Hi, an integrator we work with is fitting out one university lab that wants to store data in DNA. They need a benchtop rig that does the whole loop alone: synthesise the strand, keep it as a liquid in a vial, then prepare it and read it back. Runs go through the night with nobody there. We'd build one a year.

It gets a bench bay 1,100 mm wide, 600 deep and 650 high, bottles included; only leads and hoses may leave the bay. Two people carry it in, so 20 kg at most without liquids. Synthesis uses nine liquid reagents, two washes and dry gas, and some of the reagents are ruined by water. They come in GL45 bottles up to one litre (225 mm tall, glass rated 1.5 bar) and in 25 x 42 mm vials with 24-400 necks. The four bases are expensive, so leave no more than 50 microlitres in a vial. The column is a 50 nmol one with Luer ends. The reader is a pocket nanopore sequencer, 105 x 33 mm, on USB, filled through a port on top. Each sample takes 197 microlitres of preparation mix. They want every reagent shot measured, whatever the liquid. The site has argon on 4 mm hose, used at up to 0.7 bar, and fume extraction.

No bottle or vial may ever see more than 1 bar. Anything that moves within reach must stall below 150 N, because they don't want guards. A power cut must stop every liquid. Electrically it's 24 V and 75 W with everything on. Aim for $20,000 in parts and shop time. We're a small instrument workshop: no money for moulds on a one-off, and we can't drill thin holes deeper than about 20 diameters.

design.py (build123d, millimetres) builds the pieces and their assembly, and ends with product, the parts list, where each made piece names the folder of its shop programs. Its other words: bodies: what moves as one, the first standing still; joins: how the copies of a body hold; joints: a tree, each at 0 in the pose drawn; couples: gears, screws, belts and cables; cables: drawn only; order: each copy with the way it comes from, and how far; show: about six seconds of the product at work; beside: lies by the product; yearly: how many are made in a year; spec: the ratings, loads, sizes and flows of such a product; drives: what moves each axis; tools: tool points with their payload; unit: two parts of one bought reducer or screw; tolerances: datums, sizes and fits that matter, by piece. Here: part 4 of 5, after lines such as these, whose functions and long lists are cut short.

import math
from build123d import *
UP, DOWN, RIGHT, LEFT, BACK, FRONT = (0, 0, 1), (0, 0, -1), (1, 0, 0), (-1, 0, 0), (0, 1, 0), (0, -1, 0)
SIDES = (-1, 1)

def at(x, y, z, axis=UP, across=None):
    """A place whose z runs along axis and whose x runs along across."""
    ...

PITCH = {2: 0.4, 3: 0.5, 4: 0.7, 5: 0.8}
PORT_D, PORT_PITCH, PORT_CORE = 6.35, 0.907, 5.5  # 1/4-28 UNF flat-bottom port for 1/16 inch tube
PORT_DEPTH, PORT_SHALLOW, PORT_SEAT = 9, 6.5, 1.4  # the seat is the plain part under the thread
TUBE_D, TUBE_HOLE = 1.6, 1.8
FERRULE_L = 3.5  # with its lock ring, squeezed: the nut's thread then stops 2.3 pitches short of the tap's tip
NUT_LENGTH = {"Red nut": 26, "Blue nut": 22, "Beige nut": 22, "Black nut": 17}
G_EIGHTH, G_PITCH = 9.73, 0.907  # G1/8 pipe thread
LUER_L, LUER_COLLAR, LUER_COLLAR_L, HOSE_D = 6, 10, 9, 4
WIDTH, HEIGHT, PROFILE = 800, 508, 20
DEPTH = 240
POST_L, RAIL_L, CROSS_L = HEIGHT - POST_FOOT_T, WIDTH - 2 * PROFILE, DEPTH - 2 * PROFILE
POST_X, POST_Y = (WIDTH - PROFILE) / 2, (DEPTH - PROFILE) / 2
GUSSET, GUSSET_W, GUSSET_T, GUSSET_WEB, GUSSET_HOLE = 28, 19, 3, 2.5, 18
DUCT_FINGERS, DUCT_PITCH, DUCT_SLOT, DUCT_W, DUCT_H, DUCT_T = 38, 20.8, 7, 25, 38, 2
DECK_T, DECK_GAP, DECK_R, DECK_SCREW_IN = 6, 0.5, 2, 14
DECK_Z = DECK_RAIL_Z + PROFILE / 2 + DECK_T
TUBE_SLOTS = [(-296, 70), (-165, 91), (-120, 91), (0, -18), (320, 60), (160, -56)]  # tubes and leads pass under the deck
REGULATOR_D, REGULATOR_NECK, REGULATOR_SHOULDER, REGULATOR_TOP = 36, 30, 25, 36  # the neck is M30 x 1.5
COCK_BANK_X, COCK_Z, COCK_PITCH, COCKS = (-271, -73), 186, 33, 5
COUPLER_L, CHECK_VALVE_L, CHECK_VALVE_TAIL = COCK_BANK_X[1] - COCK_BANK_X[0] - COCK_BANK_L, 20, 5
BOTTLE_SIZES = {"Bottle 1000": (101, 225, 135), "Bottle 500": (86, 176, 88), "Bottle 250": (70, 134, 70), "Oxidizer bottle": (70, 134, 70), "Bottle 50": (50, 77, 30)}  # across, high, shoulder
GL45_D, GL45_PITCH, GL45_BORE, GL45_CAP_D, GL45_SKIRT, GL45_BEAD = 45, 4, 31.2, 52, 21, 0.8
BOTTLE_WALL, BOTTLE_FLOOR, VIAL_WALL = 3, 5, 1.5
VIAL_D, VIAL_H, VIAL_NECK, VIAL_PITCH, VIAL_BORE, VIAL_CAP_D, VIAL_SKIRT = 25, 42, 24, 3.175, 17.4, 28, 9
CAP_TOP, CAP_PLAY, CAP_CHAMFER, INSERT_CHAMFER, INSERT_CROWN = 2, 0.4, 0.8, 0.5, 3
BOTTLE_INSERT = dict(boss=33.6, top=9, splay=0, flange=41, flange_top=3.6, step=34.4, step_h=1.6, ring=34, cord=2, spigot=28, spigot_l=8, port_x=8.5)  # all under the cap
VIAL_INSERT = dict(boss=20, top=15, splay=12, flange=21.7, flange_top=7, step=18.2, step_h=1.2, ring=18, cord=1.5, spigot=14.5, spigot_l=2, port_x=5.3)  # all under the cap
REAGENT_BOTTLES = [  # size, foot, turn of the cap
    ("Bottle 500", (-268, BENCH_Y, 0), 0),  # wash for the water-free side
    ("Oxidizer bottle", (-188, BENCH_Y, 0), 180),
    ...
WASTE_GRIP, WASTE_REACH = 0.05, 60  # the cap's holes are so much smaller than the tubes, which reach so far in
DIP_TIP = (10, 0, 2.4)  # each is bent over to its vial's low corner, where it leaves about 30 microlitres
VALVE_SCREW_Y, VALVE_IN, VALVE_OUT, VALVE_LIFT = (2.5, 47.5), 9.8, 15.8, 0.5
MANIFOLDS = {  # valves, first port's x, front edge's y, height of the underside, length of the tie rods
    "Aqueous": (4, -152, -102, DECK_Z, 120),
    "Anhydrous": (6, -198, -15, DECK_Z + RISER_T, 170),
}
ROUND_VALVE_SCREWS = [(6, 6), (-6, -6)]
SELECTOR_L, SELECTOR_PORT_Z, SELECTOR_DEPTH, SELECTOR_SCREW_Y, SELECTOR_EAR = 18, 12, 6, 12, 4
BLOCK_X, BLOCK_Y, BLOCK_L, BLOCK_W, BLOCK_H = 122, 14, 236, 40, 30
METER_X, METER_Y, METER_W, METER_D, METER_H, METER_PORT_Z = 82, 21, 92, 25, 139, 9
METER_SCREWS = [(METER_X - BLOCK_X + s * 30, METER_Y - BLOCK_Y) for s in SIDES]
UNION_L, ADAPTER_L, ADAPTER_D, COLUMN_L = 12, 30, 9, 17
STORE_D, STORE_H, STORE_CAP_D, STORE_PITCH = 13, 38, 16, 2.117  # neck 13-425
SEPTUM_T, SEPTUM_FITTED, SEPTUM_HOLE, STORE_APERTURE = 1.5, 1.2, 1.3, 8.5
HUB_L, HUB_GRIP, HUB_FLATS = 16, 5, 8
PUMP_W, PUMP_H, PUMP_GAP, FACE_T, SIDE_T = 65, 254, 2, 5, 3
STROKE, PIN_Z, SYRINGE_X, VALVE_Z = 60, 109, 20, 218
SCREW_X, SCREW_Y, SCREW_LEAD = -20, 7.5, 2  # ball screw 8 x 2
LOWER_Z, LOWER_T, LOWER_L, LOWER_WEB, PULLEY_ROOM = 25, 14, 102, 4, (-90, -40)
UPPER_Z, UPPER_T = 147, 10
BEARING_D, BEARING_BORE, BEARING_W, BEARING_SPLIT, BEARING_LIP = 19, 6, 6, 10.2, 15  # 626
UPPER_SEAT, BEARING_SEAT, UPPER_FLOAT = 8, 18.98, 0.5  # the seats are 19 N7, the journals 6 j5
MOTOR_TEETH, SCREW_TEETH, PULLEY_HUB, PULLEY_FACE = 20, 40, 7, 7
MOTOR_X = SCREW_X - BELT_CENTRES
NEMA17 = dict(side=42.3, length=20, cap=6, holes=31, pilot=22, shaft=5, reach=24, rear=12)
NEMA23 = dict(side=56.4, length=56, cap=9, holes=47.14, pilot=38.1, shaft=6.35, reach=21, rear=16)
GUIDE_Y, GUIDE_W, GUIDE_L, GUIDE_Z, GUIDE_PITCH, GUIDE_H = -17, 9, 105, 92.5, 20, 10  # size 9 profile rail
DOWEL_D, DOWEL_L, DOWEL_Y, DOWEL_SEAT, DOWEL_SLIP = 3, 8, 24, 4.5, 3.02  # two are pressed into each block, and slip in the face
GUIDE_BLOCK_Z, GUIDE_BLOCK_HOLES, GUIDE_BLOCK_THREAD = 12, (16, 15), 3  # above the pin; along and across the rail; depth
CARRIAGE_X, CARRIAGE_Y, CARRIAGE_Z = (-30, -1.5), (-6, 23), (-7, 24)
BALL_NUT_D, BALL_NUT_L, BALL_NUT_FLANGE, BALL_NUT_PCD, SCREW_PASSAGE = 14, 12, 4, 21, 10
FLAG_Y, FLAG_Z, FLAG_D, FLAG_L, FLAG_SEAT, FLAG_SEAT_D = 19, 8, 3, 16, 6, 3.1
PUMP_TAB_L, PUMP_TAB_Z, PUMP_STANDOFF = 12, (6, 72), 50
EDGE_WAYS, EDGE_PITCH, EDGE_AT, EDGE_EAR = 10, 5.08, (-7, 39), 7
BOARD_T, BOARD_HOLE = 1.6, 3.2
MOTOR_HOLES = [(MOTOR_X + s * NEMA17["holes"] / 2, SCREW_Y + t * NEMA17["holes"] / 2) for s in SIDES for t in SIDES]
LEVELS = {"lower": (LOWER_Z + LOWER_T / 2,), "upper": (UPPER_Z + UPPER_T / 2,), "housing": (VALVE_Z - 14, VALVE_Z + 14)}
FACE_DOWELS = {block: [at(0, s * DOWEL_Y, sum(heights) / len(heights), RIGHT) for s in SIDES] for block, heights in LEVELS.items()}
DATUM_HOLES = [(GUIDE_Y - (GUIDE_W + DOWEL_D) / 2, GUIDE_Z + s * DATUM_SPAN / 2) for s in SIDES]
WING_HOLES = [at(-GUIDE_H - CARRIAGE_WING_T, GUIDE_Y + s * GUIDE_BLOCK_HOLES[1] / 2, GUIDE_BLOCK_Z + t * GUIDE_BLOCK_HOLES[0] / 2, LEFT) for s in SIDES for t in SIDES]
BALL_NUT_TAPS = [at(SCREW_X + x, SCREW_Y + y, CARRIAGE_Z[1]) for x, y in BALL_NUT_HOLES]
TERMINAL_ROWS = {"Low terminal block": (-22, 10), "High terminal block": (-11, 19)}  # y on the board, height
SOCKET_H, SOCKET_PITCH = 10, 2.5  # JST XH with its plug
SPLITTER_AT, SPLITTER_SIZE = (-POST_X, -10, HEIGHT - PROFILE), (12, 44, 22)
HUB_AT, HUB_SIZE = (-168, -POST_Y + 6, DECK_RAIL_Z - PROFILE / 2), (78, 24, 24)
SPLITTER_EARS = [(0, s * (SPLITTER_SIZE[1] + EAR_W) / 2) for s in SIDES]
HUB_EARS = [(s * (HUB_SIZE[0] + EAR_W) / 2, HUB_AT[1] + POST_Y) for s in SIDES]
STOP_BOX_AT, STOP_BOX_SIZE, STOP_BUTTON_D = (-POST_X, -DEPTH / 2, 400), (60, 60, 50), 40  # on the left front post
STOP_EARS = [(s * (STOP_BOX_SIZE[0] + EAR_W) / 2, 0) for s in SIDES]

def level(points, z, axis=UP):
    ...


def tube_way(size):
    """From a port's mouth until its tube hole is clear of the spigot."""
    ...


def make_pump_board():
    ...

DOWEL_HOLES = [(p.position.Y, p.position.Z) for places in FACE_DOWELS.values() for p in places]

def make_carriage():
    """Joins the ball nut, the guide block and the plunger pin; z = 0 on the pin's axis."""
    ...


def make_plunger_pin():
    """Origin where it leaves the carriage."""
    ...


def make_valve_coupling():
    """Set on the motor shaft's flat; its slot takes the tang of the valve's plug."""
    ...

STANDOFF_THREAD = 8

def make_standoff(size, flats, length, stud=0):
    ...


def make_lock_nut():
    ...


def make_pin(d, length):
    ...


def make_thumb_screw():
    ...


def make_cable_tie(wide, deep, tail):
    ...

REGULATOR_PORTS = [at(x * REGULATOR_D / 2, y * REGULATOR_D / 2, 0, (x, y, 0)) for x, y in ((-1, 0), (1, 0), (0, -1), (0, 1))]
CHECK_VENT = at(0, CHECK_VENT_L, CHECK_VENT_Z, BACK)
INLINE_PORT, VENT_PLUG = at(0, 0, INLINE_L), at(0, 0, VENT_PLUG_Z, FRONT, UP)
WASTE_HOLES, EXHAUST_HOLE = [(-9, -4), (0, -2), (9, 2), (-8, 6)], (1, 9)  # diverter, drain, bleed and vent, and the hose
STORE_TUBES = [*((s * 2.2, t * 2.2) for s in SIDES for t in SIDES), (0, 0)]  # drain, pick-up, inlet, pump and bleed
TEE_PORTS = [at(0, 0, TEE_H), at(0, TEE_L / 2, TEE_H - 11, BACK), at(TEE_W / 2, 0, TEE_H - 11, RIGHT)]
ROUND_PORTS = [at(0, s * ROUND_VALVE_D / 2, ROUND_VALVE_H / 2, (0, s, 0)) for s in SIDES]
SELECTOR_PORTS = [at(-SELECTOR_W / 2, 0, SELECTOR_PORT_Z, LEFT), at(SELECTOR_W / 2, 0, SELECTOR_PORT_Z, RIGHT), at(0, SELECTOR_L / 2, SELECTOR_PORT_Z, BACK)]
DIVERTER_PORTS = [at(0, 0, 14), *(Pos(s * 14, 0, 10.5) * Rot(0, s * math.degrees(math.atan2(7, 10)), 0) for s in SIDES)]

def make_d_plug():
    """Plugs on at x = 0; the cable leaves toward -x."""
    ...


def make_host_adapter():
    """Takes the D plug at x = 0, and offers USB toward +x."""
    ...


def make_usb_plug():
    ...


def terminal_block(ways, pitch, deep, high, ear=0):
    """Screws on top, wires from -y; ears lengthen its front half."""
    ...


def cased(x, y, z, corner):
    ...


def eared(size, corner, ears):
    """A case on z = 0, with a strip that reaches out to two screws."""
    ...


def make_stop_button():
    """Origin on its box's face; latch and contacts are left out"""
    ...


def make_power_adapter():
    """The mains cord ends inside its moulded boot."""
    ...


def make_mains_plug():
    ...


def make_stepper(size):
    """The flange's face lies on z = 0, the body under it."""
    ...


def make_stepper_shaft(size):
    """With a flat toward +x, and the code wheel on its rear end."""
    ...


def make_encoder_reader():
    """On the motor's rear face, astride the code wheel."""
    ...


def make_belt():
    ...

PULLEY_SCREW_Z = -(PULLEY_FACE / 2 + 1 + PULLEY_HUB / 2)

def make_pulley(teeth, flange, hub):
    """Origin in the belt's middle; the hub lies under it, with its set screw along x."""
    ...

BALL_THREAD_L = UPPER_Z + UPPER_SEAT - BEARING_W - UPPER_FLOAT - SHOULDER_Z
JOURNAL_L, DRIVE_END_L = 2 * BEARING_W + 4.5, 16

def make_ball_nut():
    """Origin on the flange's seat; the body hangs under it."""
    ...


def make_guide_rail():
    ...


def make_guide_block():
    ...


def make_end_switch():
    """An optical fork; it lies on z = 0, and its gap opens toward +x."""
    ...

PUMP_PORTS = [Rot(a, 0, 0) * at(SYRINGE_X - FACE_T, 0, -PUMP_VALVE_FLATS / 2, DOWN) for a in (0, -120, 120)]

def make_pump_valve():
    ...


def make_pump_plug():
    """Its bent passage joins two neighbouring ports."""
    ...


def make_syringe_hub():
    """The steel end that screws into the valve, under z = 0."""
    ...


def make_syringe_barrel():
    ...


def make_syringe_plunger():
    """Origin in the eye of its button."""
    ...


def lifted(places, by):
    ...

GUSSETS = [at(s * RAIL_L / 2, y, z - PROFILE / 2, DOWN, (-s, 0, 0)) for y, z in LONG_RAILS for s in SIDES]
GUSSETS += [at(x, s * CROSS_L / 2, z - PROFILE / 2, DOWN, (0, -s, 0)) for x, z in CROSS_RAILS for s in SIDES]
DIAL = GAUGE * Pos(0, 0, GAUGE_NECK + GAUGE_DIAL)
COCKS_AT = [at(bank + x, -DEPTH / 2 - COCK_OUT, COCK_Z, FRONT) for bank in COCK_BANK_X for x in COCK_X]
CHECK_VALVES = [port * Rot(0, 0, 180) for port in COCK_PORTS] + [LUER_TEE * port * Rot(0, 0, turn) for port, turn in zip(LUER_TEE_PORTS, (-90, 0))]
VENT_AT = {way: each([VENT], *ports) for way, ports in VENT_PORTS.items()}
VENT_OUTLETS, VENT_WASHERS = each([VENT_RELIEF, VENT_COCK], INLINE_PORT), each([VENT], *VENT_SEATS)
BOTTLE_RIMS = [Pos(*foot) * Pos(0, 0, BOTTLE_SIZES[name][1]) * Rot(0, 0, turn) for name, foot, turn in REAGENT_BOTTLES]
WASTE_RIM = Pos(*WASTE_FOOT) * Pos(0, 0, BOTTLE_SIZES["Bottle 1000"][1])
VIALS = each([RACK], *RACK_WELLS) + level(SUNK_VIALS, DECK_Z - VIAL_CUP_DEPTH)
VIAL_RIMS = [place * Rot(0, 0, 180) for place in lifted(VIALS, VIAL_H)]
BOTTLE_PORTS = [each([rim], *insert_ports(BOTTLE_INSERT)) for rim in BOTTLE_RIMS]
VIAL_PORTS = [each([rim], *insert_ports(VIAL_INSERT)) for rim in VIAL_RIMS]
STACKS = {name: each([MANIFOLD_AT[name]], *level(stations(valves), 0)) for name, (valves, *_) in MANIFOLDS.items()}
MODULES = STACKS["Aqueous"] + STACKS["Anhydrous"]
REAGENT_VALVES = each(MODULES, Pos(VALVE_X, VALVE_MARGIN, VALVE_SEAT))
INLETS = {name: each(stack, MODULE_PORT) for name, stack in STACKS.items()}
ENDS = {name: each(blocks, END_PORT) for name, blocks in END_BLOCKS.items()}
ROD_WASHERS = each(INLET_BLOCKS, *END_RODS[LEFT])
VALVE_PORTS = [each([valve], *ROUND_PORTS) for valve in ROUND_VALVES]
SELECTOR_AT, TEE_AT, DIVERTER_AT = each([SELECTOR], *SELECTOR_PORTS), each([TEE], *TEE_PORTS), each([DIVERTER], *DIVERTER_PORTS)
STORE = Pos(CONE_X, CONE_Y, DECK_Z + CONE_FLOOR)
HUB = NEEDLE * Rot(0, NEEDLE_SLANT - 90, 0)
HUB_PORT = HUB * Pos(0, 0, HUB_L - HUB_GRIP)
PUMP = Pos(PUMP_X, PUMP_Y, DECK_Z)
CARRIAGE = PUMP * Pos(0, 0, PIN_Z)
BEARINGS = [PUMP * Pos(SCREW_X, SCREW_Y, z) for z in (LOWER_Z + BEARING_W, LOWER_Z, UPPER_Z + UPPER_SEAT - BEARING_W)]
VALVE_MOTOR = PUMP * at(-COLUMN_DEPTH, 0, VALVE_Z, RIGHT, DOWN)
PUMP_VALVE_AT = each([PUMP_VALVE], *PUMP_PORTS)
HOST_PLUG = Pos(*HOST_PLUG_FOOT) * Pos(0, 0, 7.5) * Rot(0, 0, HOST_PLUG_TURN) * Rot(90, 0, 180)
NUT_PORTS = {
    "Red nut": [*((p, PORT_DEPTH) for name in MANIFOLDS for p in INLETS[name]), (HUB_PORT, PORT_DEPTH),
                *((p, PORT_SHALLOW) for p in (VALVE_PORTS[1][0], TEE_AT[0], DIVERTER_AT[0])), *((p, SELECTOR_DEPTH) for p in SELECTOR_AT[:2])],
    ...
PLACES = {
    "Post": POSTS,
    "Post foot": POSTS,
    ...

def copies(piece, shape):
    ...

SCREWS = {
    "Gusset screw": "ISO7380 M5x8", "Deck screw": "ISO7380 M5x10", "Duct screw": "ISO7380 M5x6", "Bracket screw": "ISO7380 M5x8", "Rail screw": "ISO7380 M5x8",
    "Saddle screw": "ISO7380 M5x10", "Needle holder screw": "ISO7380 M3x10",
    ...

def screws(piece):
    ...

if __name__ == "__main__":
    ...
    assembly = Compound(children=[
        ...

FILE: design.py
        *copies("Ball nut", make_ball_nut()),  # Ball nut
        *copies("Lock nut", make_lock_nut()),  # Lock nut
        *copies("Motor pulley", make_pulley(MOTOR_TEETH, 16, 16)),  # Motor pulley
        *copies("Screw pulley", make_pulley(SCREW_TEETH, 28, 18)),  # Screw pulley
        *screws("Pulley set screw"),  # Pulley set screw
        *copies("Belt", make_belt()),  # Belt
        *copies("Plunger motor", make_stepper(NEMA17)),  # Plunger motor
        *copies("Plunger motor shaft", make_stepper_shaft(NEMA17)),  # Plunger motor shaft
        *copies("Plunger encoder", make_encoder_reader()),  # Plunger encoder
        *screws("Plunger motor screw"),  # Plunger motor screw
        *copies("Guide rail", make_guide_rail()),  # Guide rail
        *copies("Guide block", make_guide_block()),  # Guide block
        *screws("Guide screw"),  # Guide screw
        *copies("Carriage", make_carriage()),  # Carriage
        *screws("Wing screw"),  # Wing screw
        *screws("Ball nut screw"),  # Ball nut screw
        *copies("Flag pin", make_pin(FLAG_D, FLAG_L)),  # Flag pin
        *copies("Plunger pin", make_plunger_pin()),  # Plunger pin
        *copies("Thumb screw", make_thumb_screw()),  # Thumb screw
        *copies("End switch", make_end_switch()),  # End switch
        *screws("Switch screw"),  # Switch screw
        *copies("Valve motor", make_stepper(NEMA23)),  # Valve motor
        *copies("Valve motor shaft", make_stepper_shaft(NEMA23)),  # Valve motor shaft
        *copies("Valve encoder", make_encoder_reader()),  # Valve encoder
        *screws("Valve motor screw"),  # Valve motor screw
        *copies("Valve coupling", make_valve_coupling()),  # Valve coupling
        *screws("Coupling set screw"),  # Coupling set screw
        *copies("Pump valve", make_pump_valve()),  # Pump valve
        *copies("Pump valve plug", make_pump_plug()),  # Pump valve plug
        *screws("Pump valve screw"),  # Pump valve screw
        *copies("Syringe hub", make_syringe_hub()),  # Syringe hub
        *copies("Syringe barrel", make_syringe_barrel()),  # Syringe barrel
        *copies("Syringe plunger", make_syringe_plunger()),  # Syringe plunger
        *copies("Board standoff", make_standoff(3, 5.5, PUMP_STANDOFF)),  # Board standoff
        *screws("Standoff screw"),  # Standoff screw
        *copies("Pump board", make_pump_board()),  # Pump board
        *screws("Pump board screw"),  # Pump board screw
        *copies("Pump connector", terminal_block(EDGE_WAYS, EDGE_PITCH, 10, 10, EDGE_EAR)),  # Pump connector
        *copies("Power adapter", make_power_adapter()),  # Power adapter
        *copies("Mains plug", make_mains_plug()),  # Mains plug
        *copies("Host plug", make_d_plug()),  # Host plug
        *copies("Host adapter", make_host_adapter()),  # Host adapter
        *copies("Uplink plug", make_usb_plug()),  # Uplink plug
        *copies("Supply connector", eared(SPLITTER_SIZE, 1.5, SPLITTER_EARS)),  # Supply connector
        *copies("Stop box", eared(STOP_BOX_SIZE, 2, STOP_EARS)),  # Stop box
        *copies("Stop button", make_stop_button()),  # Stop button
        *copies("USB hub", eared(HUB_SIZE, 5, HUB_EARS)),  # USB hub
        *copies("Serial adapter", cased(36, 20, 12, 3)),  # Serial adapter
        *copies("Green tie", make_cable_tie(9.2, 5.2, 18)),  # Green tie
        *copies("Loop tie", make_cable_tie(10.2, 9.6, 6)),  # Loop tie
        *copies("Supply tie", make_cable_tie(4.2, 6.2, 6)),  # Supply tie
    ])


# ================================================================ Pieces
def named(piece, *numbers):
    """The names of those copies, or of all."""
    return [f"{piece}-{k}" for k in numbers or range(1, len(PLACES[piece]) + 1)]


def all_of(*pieces):
    return [name for piece in pieces for name in named(piece)]


def xyz(vector):
    return [round(v, 3) + 0 for v in vector]


def axis_of(place):
    return xyz(place.z_axis.direction)


def thread(d, pitch, place, start, end, male=False):
    """From start to end along the place's z."""
    a, b = (xyz(p.position) for p in lifted([place], start) + lifted([place], end))
    return {"male": male, "d": d, "pitch": pitch, "from": a, "to": b}


def port_threads(places, depth=PORT_DEPTH):
    return [thread(PORT_D, PORT_PITCH, place, 0, PORT_SEAT - depth) for place in places]


def tap_threads(places, size, depth):
    return [thread(size, PITCH[size], place, 0, -depth) for place in places]


def made(piece, material, finish, **more):
    return {piece: {"folder": piece.lower().replace(" ", "_"), "material": material, "finish": finish, **more}}


def bought(piece, what, material, finish, grams, threads=(), **more):
    return {piece: {"bought": what, "material": material, "finish": finish, "grams": grams, **({"threads": list(threads)} if threads else {}), **more}}


O = Location()
BLACK, BLUE, VIOLET, BEIGE, WHITE = "#141416 plastic", "#2438c0 plastic", "#4a36c4 plastic", "#c4b288 plastic", "#ecebe6 plastic"
MILKY, GREY, GREEN, ANODISED = "#d9d6e2 plastic", "#a6a5a0 plastic", "#7fae5a plastic", "#1a1a1c anodised"
STUD = [thread(PORT_D, PORT_PITCH, O, 0, FERRULE_L - PORT_DEPTH, True)]
REGULATOR_UNIT, GAUGE_UNIT = "miniature pressure regulator G1/8, 0 to 1 bar", "back-entry pressure gauge 50, 0 to 1.6 bar, G1/8"
COCK_UNIT, REAGENT_UNIT = "five-gang Luer stopcock manifold, solvent-resistant polypropylene", "slim diaphragm solenoid valve 50 x 6 x 12.5, normally closed, 24 V 1.8 W"
ISOLATION_UNIT, SELECTOR_UNIT = "two-way isolation solenoid valve 1/4-28, normally closed, 24 V 1.5 W", "three-way zero dead volume solenoid valve 1/4-28, 24 V 1.8 W"
DIVERTER_UNIT, SYRINGE_UNIT = "three-way Y solenoid valve 1/4-28, 24 V 1.8 W", "glass syringe 500 microlitres, 60 mm stroke, 1/4-28, PTFE tip"
SCREW_UNIT, GUIDE_UNIT = "ball screw and nut 8 x 2, thread 111.5 long, ends machined to order, 1.3 kN", "profile rail and carriage miniature 9, long, 105 long, 2.55 kN"
MOTOR17_UNIT = "NEMA stepper motor 17, 42 x 20, D shaft 5, 0.14 N m, 24 V 1 A, with optical encoder"
MOTOR23_UNIT = "NEMA stepper motor 23, 56 x 56, D shaft 6.35, 1.2 N m, 24 V 1.5 A, with optical encoder (a port track and a home track)"
PUMP_VALVE_UNIT, OXIDIZER_UNIT = "three-port rotary plug valve 120 degrees, 1/4-28", "iodine oxidizer solution in its GL45 bottle of 250 mL, rated 150 kPa"
VENT_UNIT = "in-line shut-off plug valve 1/4-28, male-female, bore 1.5"
STOP_UNIT = "latching emergency stop button in its box, twist to release, normally closed contact that breaks 4 A at 24 V DC, with mounting ears"
BRIGHT_SCREWS = ("Gusset screw", "Deck screw", "Duct screw", "Bracket screw", "Rail screw", "Saddle screw", "Needle holder screw", "Manifold screw", "Long manifold screw", "Valve screw", "Stop screw", "Valve board screw", "Controller screw",
                 "Valve motor screw", "Pump board screw")


def bottle(piece, size, grams, what=None):
    return bought(piece, what or f"GL45 laboratory bottle {size.split()[1]} mL, rated 150 kPa", "glass", "clear", grams, [thread(GL45_D, GL45_PITCH, O, BOTTLE_SIZES[size][1], BOTTLE_SIZES[size][1] - 18, True)])


def standoff(piece, what, size, length, stud, grams):
    foot = thread(size, PITCH[size], O, 0, -stud, True) if stud else thread(size, PITCH[size], O, 0, STANDOFF_THREAD)
    return bought(piece, what, "brass", "nickel", grams, [foot, thread(size, PITCH[size], O, length, length - STANDOFF_THREAD)])


PIECES = {
    **{piece: {"bought": standard, "finish": "zinc steel" if piece in BRIGHT_SCREWS else "blackened steel"} for piece, standard in SCREWS.items()},
    **made("Post", "aluminium 6063-T6", "aluminium"),
    **made("Long rail", "aluminium 6063-T6", "aluminium"),
    **made("Cross rail", "aluminium 6063-T6", "aluminium"),
    **{k: v for name in ("Control", "Synthesis", "Storage", "Sequencing") for k, v in made(f"{name} deck", "aluminium 5052-H32", "#dddcd6 paint").items()},
    **made("Regulator bracket", "stainless steel 304", "stainless steel"),
    **{k: v for name in ("Manifold module", "Inlet block", "Outlet block", "Vent block")
       for k, v in made(name, "PPS-GF40", BEIGE).items()},  # as stiff and as proof against solvents as PEEK
    **made("Manifold riser", "aluminium 5052-H32", "aluminium"),
    **made("Bottle insert", "PTFE", WHITE),
    **made("Vial insert", "PTFE", WHITE),
    **made("Vial cap", "acetal (POM)", "#6a55c8 plastic"),
    **made("Drain post", "aluminium 6061-T6", ANODISED),
    **made("Column post", "aluminium 6061-T6", ANODISED),
    **made("Meter block", "stainless steel 303", "stainless steel"),
    **made("Loading needle", "stainless steel 316", "stainless steel"),
    **{k: v for name in ("Valve pad", "Selector stand", "Column clip", "Vial cone", "Bubble detector", "Valve board tray", "Controller tray") for k, v in made(name, "PETG", BLACK).items()},
    **made("Vial rack", "PETG", WHITE),
    **made("Valve shelf", "PETG", WHITE),
    **made("Vial cup", "PETG", WHITE),
    **made("Mix cup", "PETG", WHITE),
    **made("Diverter saddle", "PETG", BLUE),
    **made("Loading fixture", "PETG", "#3434b4 plastic"),
    **made("Needle holder", "PETG", "#3434b4 plastic"),
    **{k: v for name in ("Valve board", "Controller board", "Pump board") for k, v in made(name, "FR4", "#1d4a2a plastic").items()},
    **{k: v for name in ("Pump face", "Lower plate", "Upper plate", "Valve housing", "Carriage") for k, v in made(name, "aluminium 6061-T6", ANODISED).items()},
    **made("Pump cover", "aluminium 5052-H32", ANODISED),
    **made("Pump side plate", "aluminium 5052-H32", ANODISED),
    **made("Bearing retainer", "stainless steel 304", "stainless steel"),
    **made("Plunger pin", "stainless steel 303", "stainless steel"),
    **made("Valve coupling", "stainless steel 303", "stainless steel"),
    **bought("Gusset", "corner bracket 28 x 28 for profile 20", "die-cast aluminium", "aluminium", 10),
    **bought("Hammer nut", "hammer nut for profile 20, slot 6, M5, steel", "mild steel", "zinc steel", 1, [thread(5, PITCH[5], O, 1.3, -3.1)]),
    **bought("Post foot", "end cap for profile 20 x 20, slot 6, with ribbed peg", "PA6", BLACK, 1.5),
    **bought("Slot grommet", "oval rubber grommet for a 39 x 15 slot, 6 mm panel", "rubber", "black rubber", 2),
    **bought("Cable duct", "slotted wiring duct 25 x 38, 783 long", "PVC", GREY, 165),
    **bought("Regulator body", REGULATOR_UNIT, "zinc", "black paint", 110, [thread(REGULATOR_NECK, 1.5, O, REGULATOR_TOP, REGULATOR_SHOULDER, True), *(thread(G_EIGHTH, G_PITCH, p, 0, -9) for p in REGULATOR_PORTS)]),
    **bought("Regulator knob", REGULATOR_UNIT, "acetal", BLACK, 14),
    **bought("Regulator nut", "panel nut M30 x 1.5", "acetal", "#2c2c34 plastic", 5, [thread(REGULATOR_NECK, 1.5, O, 7, 0)]),
    **bought("Hose fitting", "push-in fitting G1/8 for 4 mm hose", "brass", BLACK, 9, [thread(G_EIGHTH, G_PITCH, O, 0, -6, True)]),
    **bought("Relief valve", "pressure relief valve G1/8, opens at 0.8 bar", "brass", "nickel", 18, [thread(G_EIGHTH, G_PITCH, O, 0, -6, True)]),
    **bought("Gauge case", GAUGE_UNIT, "stainless steel", "stainless steel", 75, [thread(G_EIGHTH, G_PITCH, O, 0, -8, True)]),
    **bought("Gauge dial", GAUGE_UNIT, "aluminium", "white paint", 3),
    **bought("Gauge pointer", GAUGE_UNIT, "aluminium", "black paint", 0.3),
    **bought("Stopcock bank", COCK_UNIT, "PP", MILKY, 25),
    **bought("Stopcock plug", COCK_UNIT, "HDPE", WHITE, 1.5),
    **bought("Luer fitting", "male Luer lock fitting for 1/16 inch tube", "PP", MILKY, 0.6),
    **bought("Luer hose fitting", "male Luer lock fitting for 4 mm hose", "PP", MILKY, 0.6),
    **bought("Luer coupler", "male-male Luer lock coupler", "PP", MILKY, 1.2),
    **bought("Luer tee", "Luer tee, male lock and two female", "PP", MILKY, 1.3),
    **bought("Check valve", "dual check valve with FFKM duckbills, male Luer lock to two 1/16 inch tubes, opens at 1 kPa", "PP", MILKY, 1.1),
    **bought("Vent relief valve", "in-line relief valve 1/4-28 with FFKM seat, opens at 0.8 bar", "PEEK", BEIGE, 4, STUD + port_threads([INLINE_PORT], PORT_SHALLOW)),
    **bought("Vent cock", VENT_UNIT, "ETFE", MILKY, 4, STUD + port_threads([INLINE_PORT], PORT_SHALLOW)),
    **bought("Vent cock plug", VENT_UNIT, "PCTFE", WHITE, 1.5),
    **bottle("Bottle 1000", "Bottle 1000", 560), **bottle("Waste bottle", "Bottle 1000", 560), **bottle("Bottle 500", "Bottle 500", 350),
    **bottle("Bottle 250", "Bottle 250", 220), **bottle("Bottle 50", "Bottle 50", 80),
    **bottle("Oxidizer bottle", "Oxidizer bottle", 220, OXIDIZER_UNIT), **bought("Oxidizer", OXIDIZER_UNIT, "liquid", "#140806 plastic", 60),
    **bought("Bottle cap", "GL45 aperture cap, opening 34, with four slots milled across its thread", "PP", VIOLET, 13, [thread(GL45_D, GL45_PITCH, O, -GL45_SKIRT, 0)]),
    **bought("Waste cap", "GL45 waste cap with sealing lip and push-fit holes for four 1/16 inch tubes and a 4 mm hose", "PP", "#1478d0 plastic", 15, [thread(GL45_D, GL45_PITCH, O, -GL45_SKIRT - 3, 0)]),
    **bought("Bottle O-ring", "O-ring 34 x 2, perfluoroelastomer FFKM 70", "rubber FFKM", "black rubber", 0.7),
    **bought("Vial O-ring", "O-ring 18 x 1.5, perfluoroelastomer FFKM 70", "rubber FFKM", "black rubber", 0.2),
    **bought("Manifold O-ring", "O-ring 2 x 1, perfluoroelastomer FFKM 70", "rubber FFKM", "black rubber", 0.02),
    "Manifold washer": {"bought": "ISO7089 M3", "finish": "zinc steel"},
    **{f"{name} tie rod": {"bought": f"ROD M3x{length}", "finish": "zinc steel"} for name, (*_, length) in MANIFOLDS.items()},
    "Tie nut": {"bought": "ISO4032 M3", "finish": "zinc steel"},
    **bought("Vial", "glass vial 12 mL, neck 24-400", "glass", "clear", 16),
    **{k: v for name in ("Storage", "Mix") for k, v in {
        **bought(f"{name} vial", "conical glass vial 1.5 mL, neck 13-425", "glass", "clear", 7, [thread(STORE_D, STORE_PITCH, O, STORE_H, STORE_H - 6, True)]),
        **bought(f"{name} cap", "open-top cap 13-425", "PP", BLACK, 1, [thread(STORE_D, STORE_PITCH, O, -7, 0)]),
        **bought(f"{name} septum", "septum for 13-425 caps, 1.5 thick, PTFE-faced silicone, pierced", "silicone", WHITE, 0.2),
    }.items()},
    **{k: v for (name, length), colour in zip(NUT_LENGTH.items(), ("#d01c20 plastic", "#2a78e0 plastic", BEIGE, BLACK))
       for k, v in bought(name, f"flangeless tube nut 1/4-28 x {length} with lock-ring ferrule", "acetal", colour, 1, [thread(PORT_D, PORT_PITCH, O, FERRULE_L, max(length - 12, PORT_DEPTH + 1), True)]).items()},
    **bought("Reagent valve", REAGENT_UNIT, "PEEK", "#26262a plastic", 7),
    **bought("Reagent armature", REAGENT_UNIT, "stainless steel", "stainless steel", 1),
    **bought("Isolation body", ISOLATION_UNIT, "PEEK", BEIGE, 8, port_threads(ROUND_PORTS, PORT_SHALLOW) + tap_threads(level(ROUND_VALVE_SCREWS, 0, DOWN), 3, 8)),
    **bought("Isolation coil", ISOLATION_UNIT, "steel", "#c4ccc8 paint", 26),
    **bought("Isolation armature", ISOLATION_UNIT, "stainless steel", "stainless steel", 3),
    **bought("Selector body", SELECTOR_UNIT, "PEEK", "#c9bcbc plastic", 6, port_threads(SELECTOR_PORTS, SELECTOR_DEPTH)),
    **bought("Selector coil", SELECTOR_UNIT, "PEEK", "#cfc8b8 plastic", 32),
    **bought("Selector armature", SELECTOR_UNIT, "stainless steel", "stainless steel", 3),
    **bought("Diverter head", DIVERTER_UNIT, "PEEK", BEIGE, 9, port_threads(DIVERTER_PORTS, PORT_SHALLOW)),
    **bought("Diverter coil", DIVERTER_UNIT, "steel", "black paint", 48),
    **bought("Diverter armature", DIVERTER_UNIT, "stainless steel", "stainless steel", 3),
    **bought("Gas tee", "tee 1/4-28 with mounting ear", "PEEK", BLACK, 6, port_threads(TEE_PORTS, PORT_SHALLOW)),
    **bought("Flow meter", "Coriolis mass flow meter, 24 V 3 W, RS-232", "stainless steel", "#b4b3ae paint", 900,
             port_threads([at(METER_W / 2, 0, METER_PORT_Z, RIGHT)]) + tap_threads([at(x + BLOCK_X - METER_X, 0, 0, DOWN) for x, _ in METER_SCREWS], 4, 7)),
    **bought("Meter splitter", "nine-pole D T-adapter for supply and RS-232", "ABS", "#bdbcba plastic", 30),
    **bought("Meter plug", "nine-pole D supply plug, 24 V", "ABS", "#bdb8ae plastic", 22),
    **bought("Host plug", "nine-pole D data plug, RS-232", "ABS", "nickel", 22),
    **bought("Host adapter", "RS-232 to USB converter that plugs into the host computer", "ABS", BLACK, 14),
    **bought("Outlet union", "male-female union 1/4-28", "PEEK", BEIGE, 2, STUD + port_threads([at(0, 0, UNION_L)])),
    **bought("Column adapter", "adapter 1/4-28 to female Luer", "PP", "#148450 plastic", 2, STUD),
    **bought("Synthesis column", "synthesis column 50 nmol, Luer ends", "PP", "#b8b4c4 plastic", 1),
    **bought("Needle hub", "needle hub with 1/4-28 port, 8 across flats", "PC", MILKY, 1, port_threads([at(0, 0, HUB_L - HUB_GRIP)])),
    **bought("Needle seal", "silicone tube 4.8 x 1.5, 5 long", "silicone", MILKY, 0.1),
    **bought("Detector lamp", "infrared LED 3 mm, 940 nm, 1.3 V 0.03 W", "epoxy", "clear", 0.1),
    **bought("Detector phototransistor", "phototransistor 3 mm, 940 nm", "epoxy", BLACK, 0.1),
    **bought("Sequencer", "pocket nanopore sequencer, USB 5 V 4 W", "aluminium", "aluminium", 70),
    **bought("Flow cell", "nanopore flow cell, 512 channels", "PC", "#16161c plastic", 16),
    **bought("Sequencer plug", "USB 3 micro-B plug", "PVC", BLACK, 6),
    "Fixture insert": {"bought": "INSERT M3x4"},
    **bought("Low terminal block", "screw terminal block 16 ways, 3.81 mm, low", "PA6", GREEN, 10),
    **bought("High terminal block", "screw terminal block 16 ways, 3.81 mm, high", "PA6", GREEN, 16),
    **bought("Pump connector", "screw terminal block 10 ways, 5.08 mm, with end flanges", "PA6", "#14589c plastic", 14),
    **standoff("Pump foot", "male-female hexagon standoff M4 x 25 + 8, 7 across flats, brass", 4, LOWER_Z, 8, 8),
    **standoff("Board standoff", "hexagon standoff M3 x 50, female-female, 5.5 across flats, brass", 3, PUMP_STANDOFF, 0, 10.4),
    "Bearing outer ring": {"bought": "BEARING 626"},
    "Bearing inner ring": {"bought": "BEARING 626"},
    "Lock nut": {"bought": "ISO4035 M6x0.75"},  # the fine-thread nut that comes with the ball screw
    "Flag pin": {"bought": "ISO2338 3x16"},
    "Face dowel": {"bought": "ISO2338 3x8"},
    "Datum pin": {"bought": "ISO2338 3x6"},
    **bought("Ball screw", SCREW_UNIT, "bearing steel", "bright steel", 50, [thread(8, SCREW_LEAD, O, 0, BALL_THREAD_L, True), thread(BEARING_BORE, 0.75, O, -JOURNAL_L, 0.5 - 2 * BEARING_W, True)]),
    **bought("Ball nut", SCREW_UNIT, "bearing steel", "grey steel", 19, [thread(8, SCREW_LEAD, O, 1 - BALL_NUT_L, BALL_NUT_FLANGE - 1)]),
    **bought("Motor pulley", "pulley for 2 mm belt, 20 teeth, bore 5, hub 16 with one set screw", "aluminium 6061", "aluminium", 6, tap_threads([at(8, 0, PULLEY_SCREW_Z, RIGHT)], 3, 5.5)),
    **bought("Screw pulley", "pulley for 2 mm belt, 40 teeth, bore 5, hub 18 with one set screw", "aluminium 6061", "aluminium", 16, tap_threads([at(9, 0, PULLEY_SCREW_Z, RIGHT)], 3, 6.5)),
    **bought("Belt", "timing belt GT2 round-tooth 2 mm, 6 wide, endless, 158 long, 79 teeth", "rubber", "black rubber", 1.2, flexible=True),
    **bought("Plunger motor", MOTOR17_UNIT, "laminated steel", "black paint", 125, tap_threads([at(x - MOTOR_X, y - SCREW_Y, 0) for x, y in MOTOR_HOLES], 3, 4.5)),
    **bought("Plunger motor shaft", MOTOR17_UNIT, "stainless steel", "ground steel", 16),
    **bought("Plunger encoder", MOTOR17_UNIT, "PC", WHITE, 3),
    **bought("Valve motor", MOTOR23_UNIT, "laminated steel", "black paint", 660),
    **bought("Valve motor shaft", MOTOR23_UNIT, "stainless steel", "ground steel", 34),
    **bought("Valve encoder", MOTOR23_UNIT, "PC", WHITE, 3),
    **bought("Guide rail", GUIDE_UNIT, "bearing steel", "ground steel", 40),
    **bought("Guide block", GUIDE_UNIT, "bearing steel", "ground steel", 26, tap_threads([at(s * GUIDE_BLOCK_HOLES[0] / 2, t * GUIDE_BLOCK_HOLES[1] / 2, GUIDE_H) for s in SIDES for t in SIDES], 3, GUIDE_BLOCK_THREAD)),
    **bought("End switch", "slotted optical home switch, 5 mm gap, 5 V", "PC", BLACK, 2),
    **bought("Thumb screw", "knurled thumb screw M3 x 16, head 8", "stainless steel", "stainless steel", 3.5, [thread(3, PITCH[3], O, 0, -16, True)]),
    **bought("Pump valve", PUMP_VALVE_UNIT, "PCTFE", BLACK, 20, port_threads(PUMP_PORTS, PORT_SHALLOW)),
    **bought("Pump valve plug", PUMP_VALVE_UNIT, "PTFE on stainless steel", WHITE, 7),
    **bought("Syringe hub", SYRINGE_UNIT, "stainless steel", "stainless steel", 6, [thread(PORT_D, PORT_PITCH, O, 0, PORT_SHALLOW - FERRULE_L, True)]),
    **bought("Syringe barrel", SYRINGE_UNIT, "glass", "clear", 6),
    **bought("Syringe plunger", SYRINGE_UNIT, "stainless steel", "stainless steel", 8),
    **bought("Power adapter", "power adapter 24 V 4 A, class II, with fuse", "PC", BLACK, 320),
    **bought("Mains plug", "two-pin mains plug", "PVC", GREY, 18),
    **bought("Uplink plug", "USB 3 plug for the host computer", "PVC", BLACK, 6),
    **bought("Supply connector", "24 V distribution connector, 10 poles, 9 A, + rail parted for a stop contact, with mounting ears", "PA6", WHITE, 14),
    **bought("Stop box", STOP_UNIT, "ABS", "#e8c21c plastic", 90),
    **bought("Stop button", STOP_UNIT, "PA6", "#d01c20 plastic", 25),
    **bought("USB hub", "self-powered USB 3 hub, 4 ports of 0.9 A, supply 24 V, with mounting ears", "ABS", BLACK, 55),
    **bought("Serial adapter", "USB to RS-485 adapter, 5 V", "ABS", "#2c2a2a plastic", 12),
    **{k: v for name, colour in (("Green tie", "#6cc83c"), ("Loop tie", "#a8c020"), ("Supply tie", "#a8c020"))
       for k, v in bought(name, "cable tie 3.6 x 100, cut short", "PA6", f"{colour} plastic", 0.6, flexible=True).items()},
}

# ================================================================ What moves
# Each bought valve has its own return spring, diaphragm and port seals, which are left out
SOLENOIDS = {  # joint: coil, armature, its place, force in N
    **{name: (f"Reagent valve-{k + 1}", f"Reagent armature-{k + 1}", PLACES["Reagent armature"][k], 2) for k, name in enumerate(
        ("oxidizer", "deblock", "ammonia", "dry gas", "activator", "base A", "base C", "base G", "base T", "phosphate"))},
    **{name: (f"Isolation coil-{k + 1}", f"Isolation armature-{k + 1}", PLACES["Isolation armature"][k], 4) for k, name in enumerate(("dry wash", "wet wash", "drain", "loading"))},
    "selector": ("Selector coil-1", "Selector armature-1", PLACES["Selector armature"][0], 4),
    "diverter": ("Diverter coil-1", "Diverter armature-1", PLACES["Diverter armature"][0], 4),
}

BODIES = {
    "frame": ["Post-1"],
    "carriage": all_of("Carriage", "Guide block", "Ball nut", "Wing screw", "Ball nut screw", "Flag pin", "Plunger pin", "Thumb screw", "Syringe plunger"),
    "screw": all_of("Ball screw", "Bearing inner ring", "Lock nut", "Screw pulley") + ["Pulley set screw-2"],
    "plunger rotor": all_of("Plunger motor shaft", "Motor pulley") + ["Pulley set screw-1"],
    "valve rotor": all_of("Valve motor shaft", "Valve coupling", "Coupling set screw", "Pump valve plug"),
    "knob": ["Regulator knob-1"],
    "pointer": ["Gauge pointer-1"],
    "vent plug": ["Vent cock plug-1"],
    **{f"{name} armature": [core] for name, (_, core, *_) in SOLENOIDS.items()},
    **{f"stopcock {k} plug": [plug] for k, plug in enumerate(named("Stopcock plug"), 1)},
}


def joint(name, kind, moves, place, **more):
    return {"name": name, "type": kind, "on": "frame", "moves": moves, "at": xyz(place.position), "axis": axis_of(place), **more}


JOINTS = [
    joint("plunger", "slide", "carriage", CARRIAGE * Pos(SCREW_X, SCREW_Y, 0), range=[-STROKE, 0]),
    joint("ball screw", "hinge", "screw", BEARINGS[0]),
    joint("plunger motor", "hinge", "plunger rotor", PUMP * Pos(MOTOR_X, SCREW_Y, LOWER_Z + LOWER_T)),
    joint("pump valve", "hinge", "valve rotor", VALVE_MOTOR, range=[-120, 120]),
    *(joint(f"{name} valve", "slide", f"{name} armature", place, range=[0, VALVE_LIFT]) for name, (_, _, place, _) in SOLENOIDS.items()),
    *(joint(f"stopcock {k + 1}", "hinge", f"stopcock {k + 1} plug", place, holds_by=[f"Stopcock plug-{k + 1}", f"Stopcock bank-{k // COCKS + 1}"]) for k, place in enumerate(COCKS_AT)),
    joint("vent cock", "hinge", "vent plug", PLACES["Vent cock plug"][0], holds_by=["Vent cock plug-1", "Vent cock-1"]),
    joint("regulator", "hinge", "knob", PLACES["Regulator knob"][0], holds_by=["Regulator knob-1", "Regulator body-1"]),  # it has several turns between stops of its own
    joint("gauge", "hinge", "pointer", DIAL, range=[-270, 0], holds_by="load"),
]
# Fixed resistors hold the plunger's driver to 0.20 A while both windings carry current and to 0.28 A while one does: all half steps are equally strong, and a jam stalls the motor at about 120 N, or 135 at worst.
# That is under the 150 N that a finger bears, and against a shut port it puts 25 MPa of hoop stress at most into the barrel, which breaks at 50; the encoder then stops the move.
DRIVES = [
    {"joint": "plunger", "by": ["Plunger motor-1", "Plunger motor shaft-1"], "rated": 92, "peak": 120, "speed": 20, "brake": False},
    {"joint": "pump valve", "by": ["Valve motor-1", "Valve motor shaft-1"], "rated": 0.4, "peak": 0.6, "speed": 360, "brake": False},
    *({"joint": f"{name} valve", "by": [coil, core], "rated": force, "peak": force, "speed": 25} for name, (coil, core, _, force) in SOLENOIDS.items()),
]
LUER_LOCKS = [
    *zip(named("Check valve"), ["Stopcock bank-1"] * COCKS + ["Stopcock bank-2"] * COCKS + ["Luer tee-1"] * 2), ("Luer tee-1", "Stopcock bank-2"),
    ("Luer hose fitting-1", "Stopcock bank-1"), ("Luer coupler-1", "Stopcock bank-1"), ("Luer coupler-1", "Stopcock bank-2"), ("Luer fitting-1", "Synthesis column-1"),
]
DOWELED = {"lower": "Lower plate", "upper": "Upper plate", "housing": "Valve housing"}
# The pump's screws, set screws and lock nut are set with thread-locking compound.
JOINS = [
    *([f"Bearing inner ring-{k}", "Ball screw-1", "press"] for k in (1, 2, 3)),  # the nut clamps the lower two; the upper one is a push fit that can creep
    *([f"Bearing outer ring-{k}", plate, "press"] for k, plate in ((1, "Lower plate-1"), (2, "Lower plate-1"), (3, "Upper plate-1"))),
    ["Flag pin-1", "Carriage-1", "glue"], ["Plunger pin-1", "Carriage-1", "glue"],  # retaining compound
    *([pin, f"{piece}-1", "press"] for pin, piece in zip(named("Face dowel"), [piece for piece in DOWELED.values() for _ in SIDES])),  # m6 in H7
    *([pin, "Pump face-1", "press"] for pin in named("Datum pin")),
    *([foot, post, "press"] for foot, post in zip(named("Post foot"), named("Post"))),
    *([insert, "Loading fixture-1", "press"] for insert in named("Fixture insert")),  # knurled, and pressed in hot
    *([name, "Valve board-1", "solder"] for name in all_of(*TERMINAL_ROWS)),
    ["Pump connector-1", "Pump board-1", "solder"],
    ["Meter splitter-1", "Flow meter-1", "press"], ["Meter plug-1", "Meter splitter-1", "press"], ["Host adapter-1", "Host plug-1", "press"],  # plugged, and locked by their jack screws
    ["Sequencer plug-1", "Sequencer-1", "press"],  # plugged
    ["Synthesis column-1", "Column adapter-1", "press"],  # Luer slip
    *([male, female, "press"] for male, female in LUER_LOCKS),  # Luer locks
    ["Diverter coil-1", "Diverter saddle-1", "clamp"],  # saddle and rail are the clamp's two halves
    *([eye, "Bubble detector-1", "glue"] for eye in all_of("Detector lamp", "Detector phototransistor")),
    ["Loading needle-1", "Needle holder-1", "glue"], ["Needle hub-1", "Loading needle-1", "glue"], ["Needle seal-1", "Loading needle-1", "press"],
    ["Flow cell-1", "Sequencer-1", "rests"],  # under the sequencer's spring clip
    ["Storage vial-1", "Vial cone-1", "rests"], ["Bottle 50-1", "Control deck-1", "rests"],
    *([vial, "Vial rack-1", "rests"] for vial in named("Vial", 1, 2, 3, 4)),
    ["Vial cup-1", "Sequencing deck-1", "rests"], ["Vial cup-2", "Storage deck-1", "rests"], ["Mix cup-1", "Sequencing deck-1", "rests"],
    ["Vial-5", "Vial cup-1", "rests"], ["Vial-6", "Vial cup-2", "rests"], ["Mix vial-1", "Mix cup-1", "rests"],
    ["Serial adapter-1", "Post-1", "glue"],  # by foam tape
]


def located(points, *more, datums=()):
    features = [{"at": xyz(point), "size": "H7", "position": 0.025} for point in points]
    return {"general": "ISO 2768-mK", **({"datums": [xyz(point) for point in datums]} if datums else {}), "features": features + list(more)}


def placed(point, zone):
    return {"at": xyz(point), "position": zone}


# Screw and rail are parallel within 0.03 over the stroke. Where the nut's seat lies adds up to 0.15 at worst, which its float takes.
BEARING_SEATS = {"lower": (SCREW_X, SCREW_Y, LOWER_Z + BEARING_W), "upper": (SCREW_X, SCREW_Y, UPPER_Z + UPPER_SEAT / 2)}
DOWEL_MIDDLES = {block: [place.position for place in lifted(places, -DOWEL_SEAT / 2)] for block, places in FACE_DOWELS.items()}
TOLERANCES = {  # the holes that set ball screw, rail and valve in line
    "Pump face": located((FACE_T / 2, y, z) for y, z in [*DOWEL_HOLES, *DATUM_HOLES, (0, VALVE_Z)]),
    **{DOWELED[block]: located(DOWEL_MIDDLES[block], placed(seat, 0.05), datums=[(0, 0, LEVELS[block][0]), *DOWEL_MIDDLES[block]]) for block, seat in BEARING_SEATS.items()},
    "Valve housing": located(DOWEL_MIDDLES["housing"]),
    "Carriage": located([], *(placed(place.position, 0.1) for place in lifted([at(SCREW_X, SCREW_Y, CARRIAGE_Z[1]), *BALL_NUT_TAPS, *WING_HOLES], -3)),
                        datums=[(-GUIDE_H, GUIDE_Y, GUIDE_BLOCK_Z), (CARRIAGE_X[1] - 2, SCREW_Y, CARRIAGE_Z[1])]),
}


# ================================================================ Order of assembly
def put(names, way=UP, travel=40, **more):
    return {"put": [names] if isinstance(names, str) else names, "from": xyz(way), "travel": travel, **more}


def drive_in(piece, *numbers, travel=None):
    """Steps that bring those copies in along their own axes, one step for each direction."""
    ways = {}
    for name in named(piece, *numbers):
        ways.setdefault(tuple(axis_of(PLACES[piece][int(name.rpartition("-")[2]) - 1])), []).append(name)
    length = int(SCREWS[piece].split("x")[1]) if piece in SCREWS else 8
    return [put(names, way, travel or length + 2) for way, names in ways.items()]


def nuts_of(ports, travel=12):
    """Steps that screw the tube nuts into those ports."""
    numbers = {name: [k for k, (port, _) in enumerate(seats, 1) if any(port is p for p in ports)] for name, seats in NUT_PORTS.items()}
    return [step for name, here in numbers.items() if here for step in drive_in(name, *here, travel=travel)]


def isolation_valve(number):
    return [f"Isolation {part}-{number}" for part in ("body", "coil", "armature")]


def group(name, first, *steps):
    return {"group": name, "steps": [{"put": [first] if isinstance(first, str) else first}, *steps]}


def with_nuts(piece, number, length):
    """A profile, with the nuts of its slots slid in from its end."""
    place = PLACES[piece][number - 1]
    inside = [(place.inverse() * nut).position for nut in PLACES["Hammer nut"]]
    nuts = [f"Hammer nut-{k}" for k, p in enumerate(inside, 1) if max(abs(p.X), abs(p.Y)) < PROFILE / 2 and 0 < p.Z < length]
    return group(f"{piece} {number}", f"{piece}-{number}", put(nuts, axis_of(place), length))


def capped(name, glass, kind, number, rim, **screwed):
    way = axis_of(rim)
    return [
        group(f"{name} stopper", f"{kind} insert-{number}", put(f"{kind} O-ring-{number}", [-v for v in way], 10)),
        group(name, glass, put(f"@{name} stopper", way, 15), put(f"{kind} cap-{number}", way, 20 if screwed else 35, **screwed)),
    ]


def stacked(number, name):
    """A manifold is threaded onto its rods from the outlet end, and can be tried for leaks before it goes on the deck."""
    pair, washers = (2 * number - 1, 2 * number), len(PLACES["Manifold washer"]) - len(ROD_WASHERS)
    layers = [(f"Manifold module-{k}", (2 * k - 1, 2 * k)) for k, place in enumerate(MODULES, 1) if any(place is p for p in STACKS[name])]
    layers = [*reversed(layers), (f"Inlet block-{number}", (2 * len(MODULES) + number,))]
    reach = MANIFOLDS[name][-1]
    return [
        *(group(f"sealed {layer}", layer, put(named("Manifold O-ring", *rings), RIGHT, 5)) for layer, rings in layers),
        group(f"{name} manifold", f"Outlet block-{number}", put(named(f"{name} tie rod"), LEFT, 15), *(put(f"@sealed {layer}", LEFT, reach) for layer, _ in layers),
              put(named("Manifold washer", *(washers + k for k in pair)), LEFT, 10), put(named("Tie nut", *pair), LEFT, 10)),
        put(f"@{name} manifold"),
    ]


BOTTLE_COPIES = ["Bottle 500-1", ["Oxidizer bottle-1", "Oxidizer-1"], "Bottle 1000-1", "Bottle 250-1", "Bottle 50-1"]
BANK_COPIES = [[bank, *named("Stopcock plug")[k * COCKS:(k + 1) * COCKS]] for k, bank in enumerate(named("Stopcock bank"))]
BEARING_COPIES = [[f"Bearing outer ring-{k}", f"Bearing inner ring-{k}"] for k in (1, 2, 3)]
PUMP_ORDER = [
    group("screw", ["Ball screw-1", "Ball nut-1"], put("Carriage-1", DOWN, 140), *drive_in("Ball nut screw"), *drive_in("Flag pin"), *drive_in("Plunger pin", travel=12)),
    group("plunger motor", all_of("Plunger motor", "Plunger motor shaft", "Plunger encoder"), put("Motor pulley-1", DOWN, 20), *drive_in("Pulley set screw", 1)),
    group("face", "Pump face-1", *drive_in("Datum pin"), put("Guide rail-1", LEFT), *drive_in("Guide screw"), put("Guide block-1", UP, 50)),
    group("upper bearing", "Upper plate-1", put(BEARING_COPIES[2], DOWN, 15)),
    group("valve motor", all_of("Valve motor", "Valve motor shaft", "Valve encoder"), put("Valve coupling-1", RIGHT, 20), *drive_in("Coupling set screw")),
    group("valve drive", "Valve housing-1", put("@valve motor", LEFT), *drive_in("Valve motor screw", travel=70)),
    group("side", "Pump side plate-1", put(named("End switch"), FRONT), *drive_in("Switch screw")),
    group("pump board", "Pump board-1", put("Pump connector-1", FRONT), put(named("Board standoff"), BACK), *drive_in("Pump board screw")),
    group(
        "pump", "Lower plate-1", put(BEARING_COPIES[0], DOWN, 20), put(BEARING_COPIES[1], DOWN, 20),
        put("@screw"), put("Lock nut-1", DOWN, 25), put("Bearing retainer-1", DOWN), *drive_in("Retainer screw"), put("Screw pulley-1", DOWN, 20), *drive_in("Pulley set screw", 2),
        put("@plunger motor"), {"put": ["Belt-1"], "in_place": "wound"},  # the endless belt goes over the flanges while the motor is loose
        *drive_in("Plunger motor screw"), *drive_in("Pump foot", travel=10),
        put("@face", RIGHT), *drive_in("Face dowel", 1, 2, travel=10), *drive_in("Face screw", 1, 2), *drive_in("Wing screw"),
        put("@upper bearing"), *drive_in("Face dowel", 3, 4, travel=10), *drive_in("Face screw", 3, 4),  # now the carriage is run down, and the ball nut's screws are tightened
        put("@valve drive", LEFT), *drive_in("Face dowel", 5, 6, travel=10), *drive_in("Face screw", 5, 6, 7, 8),
        {"put": ["@side"], "path": [[0, 0, -5.3], [0, 70, 0]]}, put("Pump cover-1", FRONT), *drive_in("Side screw"),
        put(all_of("Pump valve", "Pump valve plug"), RIGHT), *drive_in("Pump valve screw"),
        put(all_of("Syringe hub", "Syringe barrel", "Syringe plunger"), DOWN, 10), *drive_in("Thumb screw", travel=20),
    ),
]
ORDER = [
    *(with_nuts(piece, k + 1, length) for piece, length in (("Post", POST_L), ("Long rail", RAIL_L), ("Cross rail", CROSS_L)) for k in range(len(PLACES[piece]))),
    {"put": ["@Post 1"]}, put("@Cross rail 1", BACK), put("@Cross rail 3", BACK), put("@Post 2", BACK),
    *(put(f"@Long rail {k}", RIGHT) for k in (1, 2, 3)), put("@Post 3", RIGHT), put("@Post 4", RIGHT), put("@Cross rail 2", RIGHT), put("@Cross rail 4", RIGHT),
    *(step for k, place in enumerate(GUSSETS, 1)
      for step in (put(f"Gusset-{k}", place.x_axis.direction + place.z_axis.direction, 30), *drive_in("Gusset screw", 2 * k - 1, 2 * k, travel=GUSSET + 10))),
    put(named("Post foot"), DOWN, 10),
    put(all_of("Control deck", "Synthesis deck", "Storage deck", "Sequencing deck"), FRONT, DEPTH + 10), *drive_in("Deck screw"), *drive_in("Stop screw"), put(named("Slot grommet"), UP, 12),
    put("Cable duct-1"), *drive_in("Duct screw", travel=45),
    group("stopcocks", BANK_COPIES[0], put("Luer coupler-1", RIGHT), put(BANK_COPIES[1], RIGHT), *drive_in("Luer hose fitting", 1), *drive_in("Luer tee"), *drive_in("Check valve")),
    put("@stopcocks", FRONT), *drive_in("Rail screw", 1, 2, 3, 4),
    group("vent", "Vent block-1", *drive_in("Vent relief valve", travel=12), put(all_of("Vent cock", "Vent cock plug"), RIGHT, 12), *nuts_of(VENT_AT[FRONT] + VENT_AT[BACK] + VENT_OUTLETS)),
    put("@vent", DOWN), *drive_in("Manifold washer", 11, 12), *drive_in("Manifold screw", 5, 6),
    put("Regulator bracket-1", RIGHT), *drive_in("Bracket screw"), put(all_of("Regulator body", "Regulator knob"), DOWN, 90), put("Regulator nut-1"),
    *drive_in("Hose fitting", travel=25), *drive_in("Relief valve"), put(all_of("Gauge case", "Gauge dial", "Gauge pointer"), FRONT),
    group("drain", "Drain post-1", put("Valve shelf-1"), *drive_in("Post top screw", 1), put("Valve pad-3"), put(isolation_valve(3)), *drive_in("Pad screw", 5, 6, travel=45), *nuts_of(VALVE_PORTS[2])),
    *PUMP_ORDER, put("@pump", FRONT, DEPTH), put("Column post-1"), put("@drain"), *drive_in("Under-deck screw", travel=40),
    put(all_of("Diverter head", "Diverter coil", "Diverter armature"), FRONT), put("Diverter saddle-1", FRONT), *drive_in("Saddle screw"), *nuts_of(DIVERTER_AT),
    group("meter", "Meter block-1", put("Flow meter-1"), *drive_in("Meter screw", travel=40), *drive_in("Outlet union", travel=10), *drive_in("Column adapter", travel=10)),
    put("@meter"), *drive_in("Block screw"), put("Column clip-1", RIGHT, 100), *drive_in("Post top screw", 2, travel=30), *drive_in("Synthesis column", travel=50), put("Luer fitting-1", RIGHT),
    put("Meter splitter-1", LEFT), put("Meter plug-1", LEFT),
    put("@pump board", LEFT, 90), *drive_in("Standoff screw"),  # so it also comes out: four screws from behind, with meter and tubes left as they are
    group("detector", "Bubble detector-1", put("Detector lamp-1", LEFT, 15), put("Detector phototransistor-1", RIGHT, 15)),
    put("@detector", FRONT), put(all_of("Vial cone", "Vial rack")), group("tee", "Gas tee-1", *nuts_of(TEE_AT)), put("@tee"), *drive_in("Holder screw", travel=35),
    put("Manifold riser-1"), *(step for k, name in enumerate(MANIFOLDS, 1) for step in stacked(k, name)),
    put(named("Manifold washer")[:len(MODULES)]), *drive_in("Manifold screw", 1, 2, 3, 4), *drive_in("Long manifold screw"),
    *(put([f"Reagent valve-{k}", f"Reagent armature-{k}"]) for k in range(1, len(REAGENT_VALVES) + 1)), *drive_in("Valve screw", travel=20),
    put(named("Valve pad", 1, 2, 4)), *(step for k in (1, 2, 4) for step in (group(f"round valve {k}", isolation_valve(k), *nuts_of(VALVE_PORTS[k - 1])), put(f"@round valve {k}", UP, 60))),
    *drive_in("Pad screw", 1, 2, 3, 4, 7, 8, travel=50),
    put("Selector stand-1"), put(all_of("Selector body", "Selector coil", "Selector armature")), *drive_in("Stand screw", travel=75), *nuts_of(SELECTOR_AT, 25),
    group("valve board", "Valve board-1", put(all_of(*TERMINAL_ROWS))),
    put(all_of("Valve board tray", "Controller tray")), put("@valve board"), put("Controller board-1"), *drive_in("Valve board screw"), *drive_in("Controller screw"),
    group("sequencer", "Sequencer-1", put("Flow cell-1", LEFT, 30), put("Sequencer plug-1", LEFT, 15)), put("@sequencer"),
    group("fixture", "Loading fixture-1", *drive_in("Fixture insert")), put("@fixture", UP, 60), *drive_in("Fixture screw"),
    group("hub", "Needle hub-1", *nuts_of([HUB_PORT])),
    group("needle", "Needle holder-1", put("Loading needle-1", DOWN, 20), put("Needle seal-1", DOWN), put("@hub", axis_of(HUB), 10)), put("@needle"), *drive_in("Needle holder screw"),
    put(all_of("Vial cup", "Mix cup")),
    *(step for name in ("Storage", "Mix") for step in (group(name, f"{name} vial-1", put(f"{name} septum-1"), put(f"{name} cap-1")), put(f"@{name}"))),
    *(step for k, rim in enumerate(VIAL_RIMS, 1) for step in (*capped(f"vial {k}", f"Vial-{k}", "Vial", k, rim, lead=VIAL_PITCH, at=xyz(rim.position)), put(f"@vial {k}", axis_of(rim), 50))),
    *(step for k, (glass, rim) in enumerate(zip(BOTTLE_COPIES, BOTTLE_RIMS), 1)
      for step in (*capped(f"bottle {k}", glass, "Bottle", k, rim), put(f"@bottle {k}"))),
    group("waste", "Waste bottle-1", put("Waste cap-1")), put("@waste"),
    *nuts_of([port for ports in (*INLETS.values(), *ENDS.values(), *BOTTLE_PORTS, *VIAL_PORTS, PUMP_VALVE_AT[1:]) for port in ports], 60),
    put("Supply connector-1", DOWN, 60), put("USB hub-1", DOWN, 60), {"put": named("Rail screw", 5, 6), "path": [[0, 0, -30], [-40, 0, 0]]}, *drive_in("Rail screw", 7, 8, travel=30),
    put(all_of("Stop box", "Stop button"), FRONT, 60), *drive_in("Rail screw", 9, 10, travel=60),
    put("Serial adapter-1", LEFT), {"put": all_of("Green tie", "Loop tie", "Supply tie"), "in_place": "tied"},
    group("host", "Host plug-1", put("Host adapter-1", HOST_PLUG.x_axis.direction, 10)), put("@host"), put([*all_of("Power adapter", "Mains plug", "Uplink plug"), "Luer hose fitting-2"]),
]

# ================================================================ Tubes and cables
TUBE, SLEEVE, RED_LEAD, WHITE_LEAD, GREY_LEAD = "clear", "black rubber", "#b41c20 plastic", WHITE, "#aaa69c plastic"
SLOT_Z, DUCT_HALF, DUCT_Z = DECK_Z - DECK_T / 2, (DUCT_W - DUCT_T) / 2, HEIGHT + 20


def run(d, finish, *way):
    """Through places, along their z, and through plain points, smoothly."""
    points = [p.position if isinstance(p, Location) else Vector(p) for p in way]
    slopes = [(after - before).normalized() for before, after in zip(points[:1] + points, points[1:] + points[-1:])]
    return {"d": d, "finish": finish, "through": [["frame", xyz(point), axis_of(p) if isinstance(p, Location) else xyz(slope)] for p, point, slope in zip(way, points, slopes)]}


def tube(*way):
    return run(TUBE_D, TUBE, *way)


def backward(way):
    return [p * Rot(180, 0, 0) if isinstance(p, Location) else p for p in reversed(way)]


def moved(way, by):
    return [Pos(*by) * p if isinstance(p, Location) else Vector(p) + Vector(by) for p in way]


def leaving(port):
    """From the ferrule to the head of the nut in that port."""
    name, depth = next((name, depth) for name, seats in NUT_PORTS.items() for p, depth in seats if p is port)
    return lifted([port], -depth) + lifted([port], NUT_LENGTH[name] - depth)


def entering(port):
    return backward(leaving(port))


def dipping(port, depth):
    """From the floor of a bottle, or from just under a vial's insert, out through its cap."""
    return lifted([port], -depth) + leaving(port)


def from_bottle(k):
    return dipping(BOTTLE_PORTS[k][1], BOTTLE_SIZES[REAGENT_BOTTLES[k][0]][1] + BOTTLE_INSERT["top"] - BOTTLE_FLOOR - 1.5)


def from_vial(k):
    """The tube leaves the insert aslant, and its tip lies in the corner on the far side."""
    return [(VIALS[k] * Pos(*DIP_TIP)).position, *dipping(VIAL_PORTS[k][1], tube_way(VIAL_INSERT))]


def from_luer(place, length=LUER_COLLAR_L):
    return [place * Pos(0, 0, z) for z in (length - LUER_L, length)]


def from_cock(k):
    return from_luer(CHECK_VALVES[k], CHECK_VALVE_L)


def from_vent(k):
    return lifted([CHECK_VALVES[k] * CHECK_VENT], -LUER_L) + [CHECK_VALVES[k] * CHECK_VENT]


def from_septum(vial, hole, *tip, start=24):
    """Out of a conical vial, from its head space or from a point in its taper."""
    return [(vial * Pos(*point)).position for point in tip] + [vial * Pos(*hole, height) for height in (start, STORE_H + SEPTUM_FITTED + CAP_TOP)]


def from_store(k, *tip, **more):
    return from_septum(STORE, STORE_TUBES[k], *tip, **more)


def to_waste(k):
    return backward([WASTE_RIM * Pos(*WASTE_HOLES[k], z) for z in (-WASTE_REACH, CAP_TOP + 1)])


def slot(k, along, way, across=0):
    """Through the deck, in one of its slots."""
    x, y = TUBE_SLOTS[k]
    return [at(x + along, y + across, SLOT_Z + way[2] * s * DECK_T / 2, way) for s in SIDES]


def duct(first, last, y, z):
    """In at the duct's front, along it to the left and out at its back, by two of its slots, counted from the middle."""
    a, b = first * DUCT_PITCH, last * DUCT_PITCH
    return [at(a, POST_Y - DUCT_HALF, z, BACK), at(a - 19, y + 10, z - 2, LEFT), at(b + 19, y, z - 2, LEFT), at(b, POST_Y + DUCT_HALF, z, BACK)]


def round_the_corner(out, z):
    """Behind the rear left post, and forward along the outside of the top cross rail."""
    x = -WIDTH / 2 - out
    return [at(x + 20, DEPTH / 2 + 13 + out, z, LEFT), at(x, POST_Y + 5, z, FRONT)]


def pin_place(board, socket, pin, pins):
    """The top of one way of a plug; the plugs on the deck's boards stand in a row along y."""
    return board * Pos(socket[0], socket[1] + (pin - (pins - 1) / 2) * SOCKET_PITCH, BOARD_T + SOCKET_H)
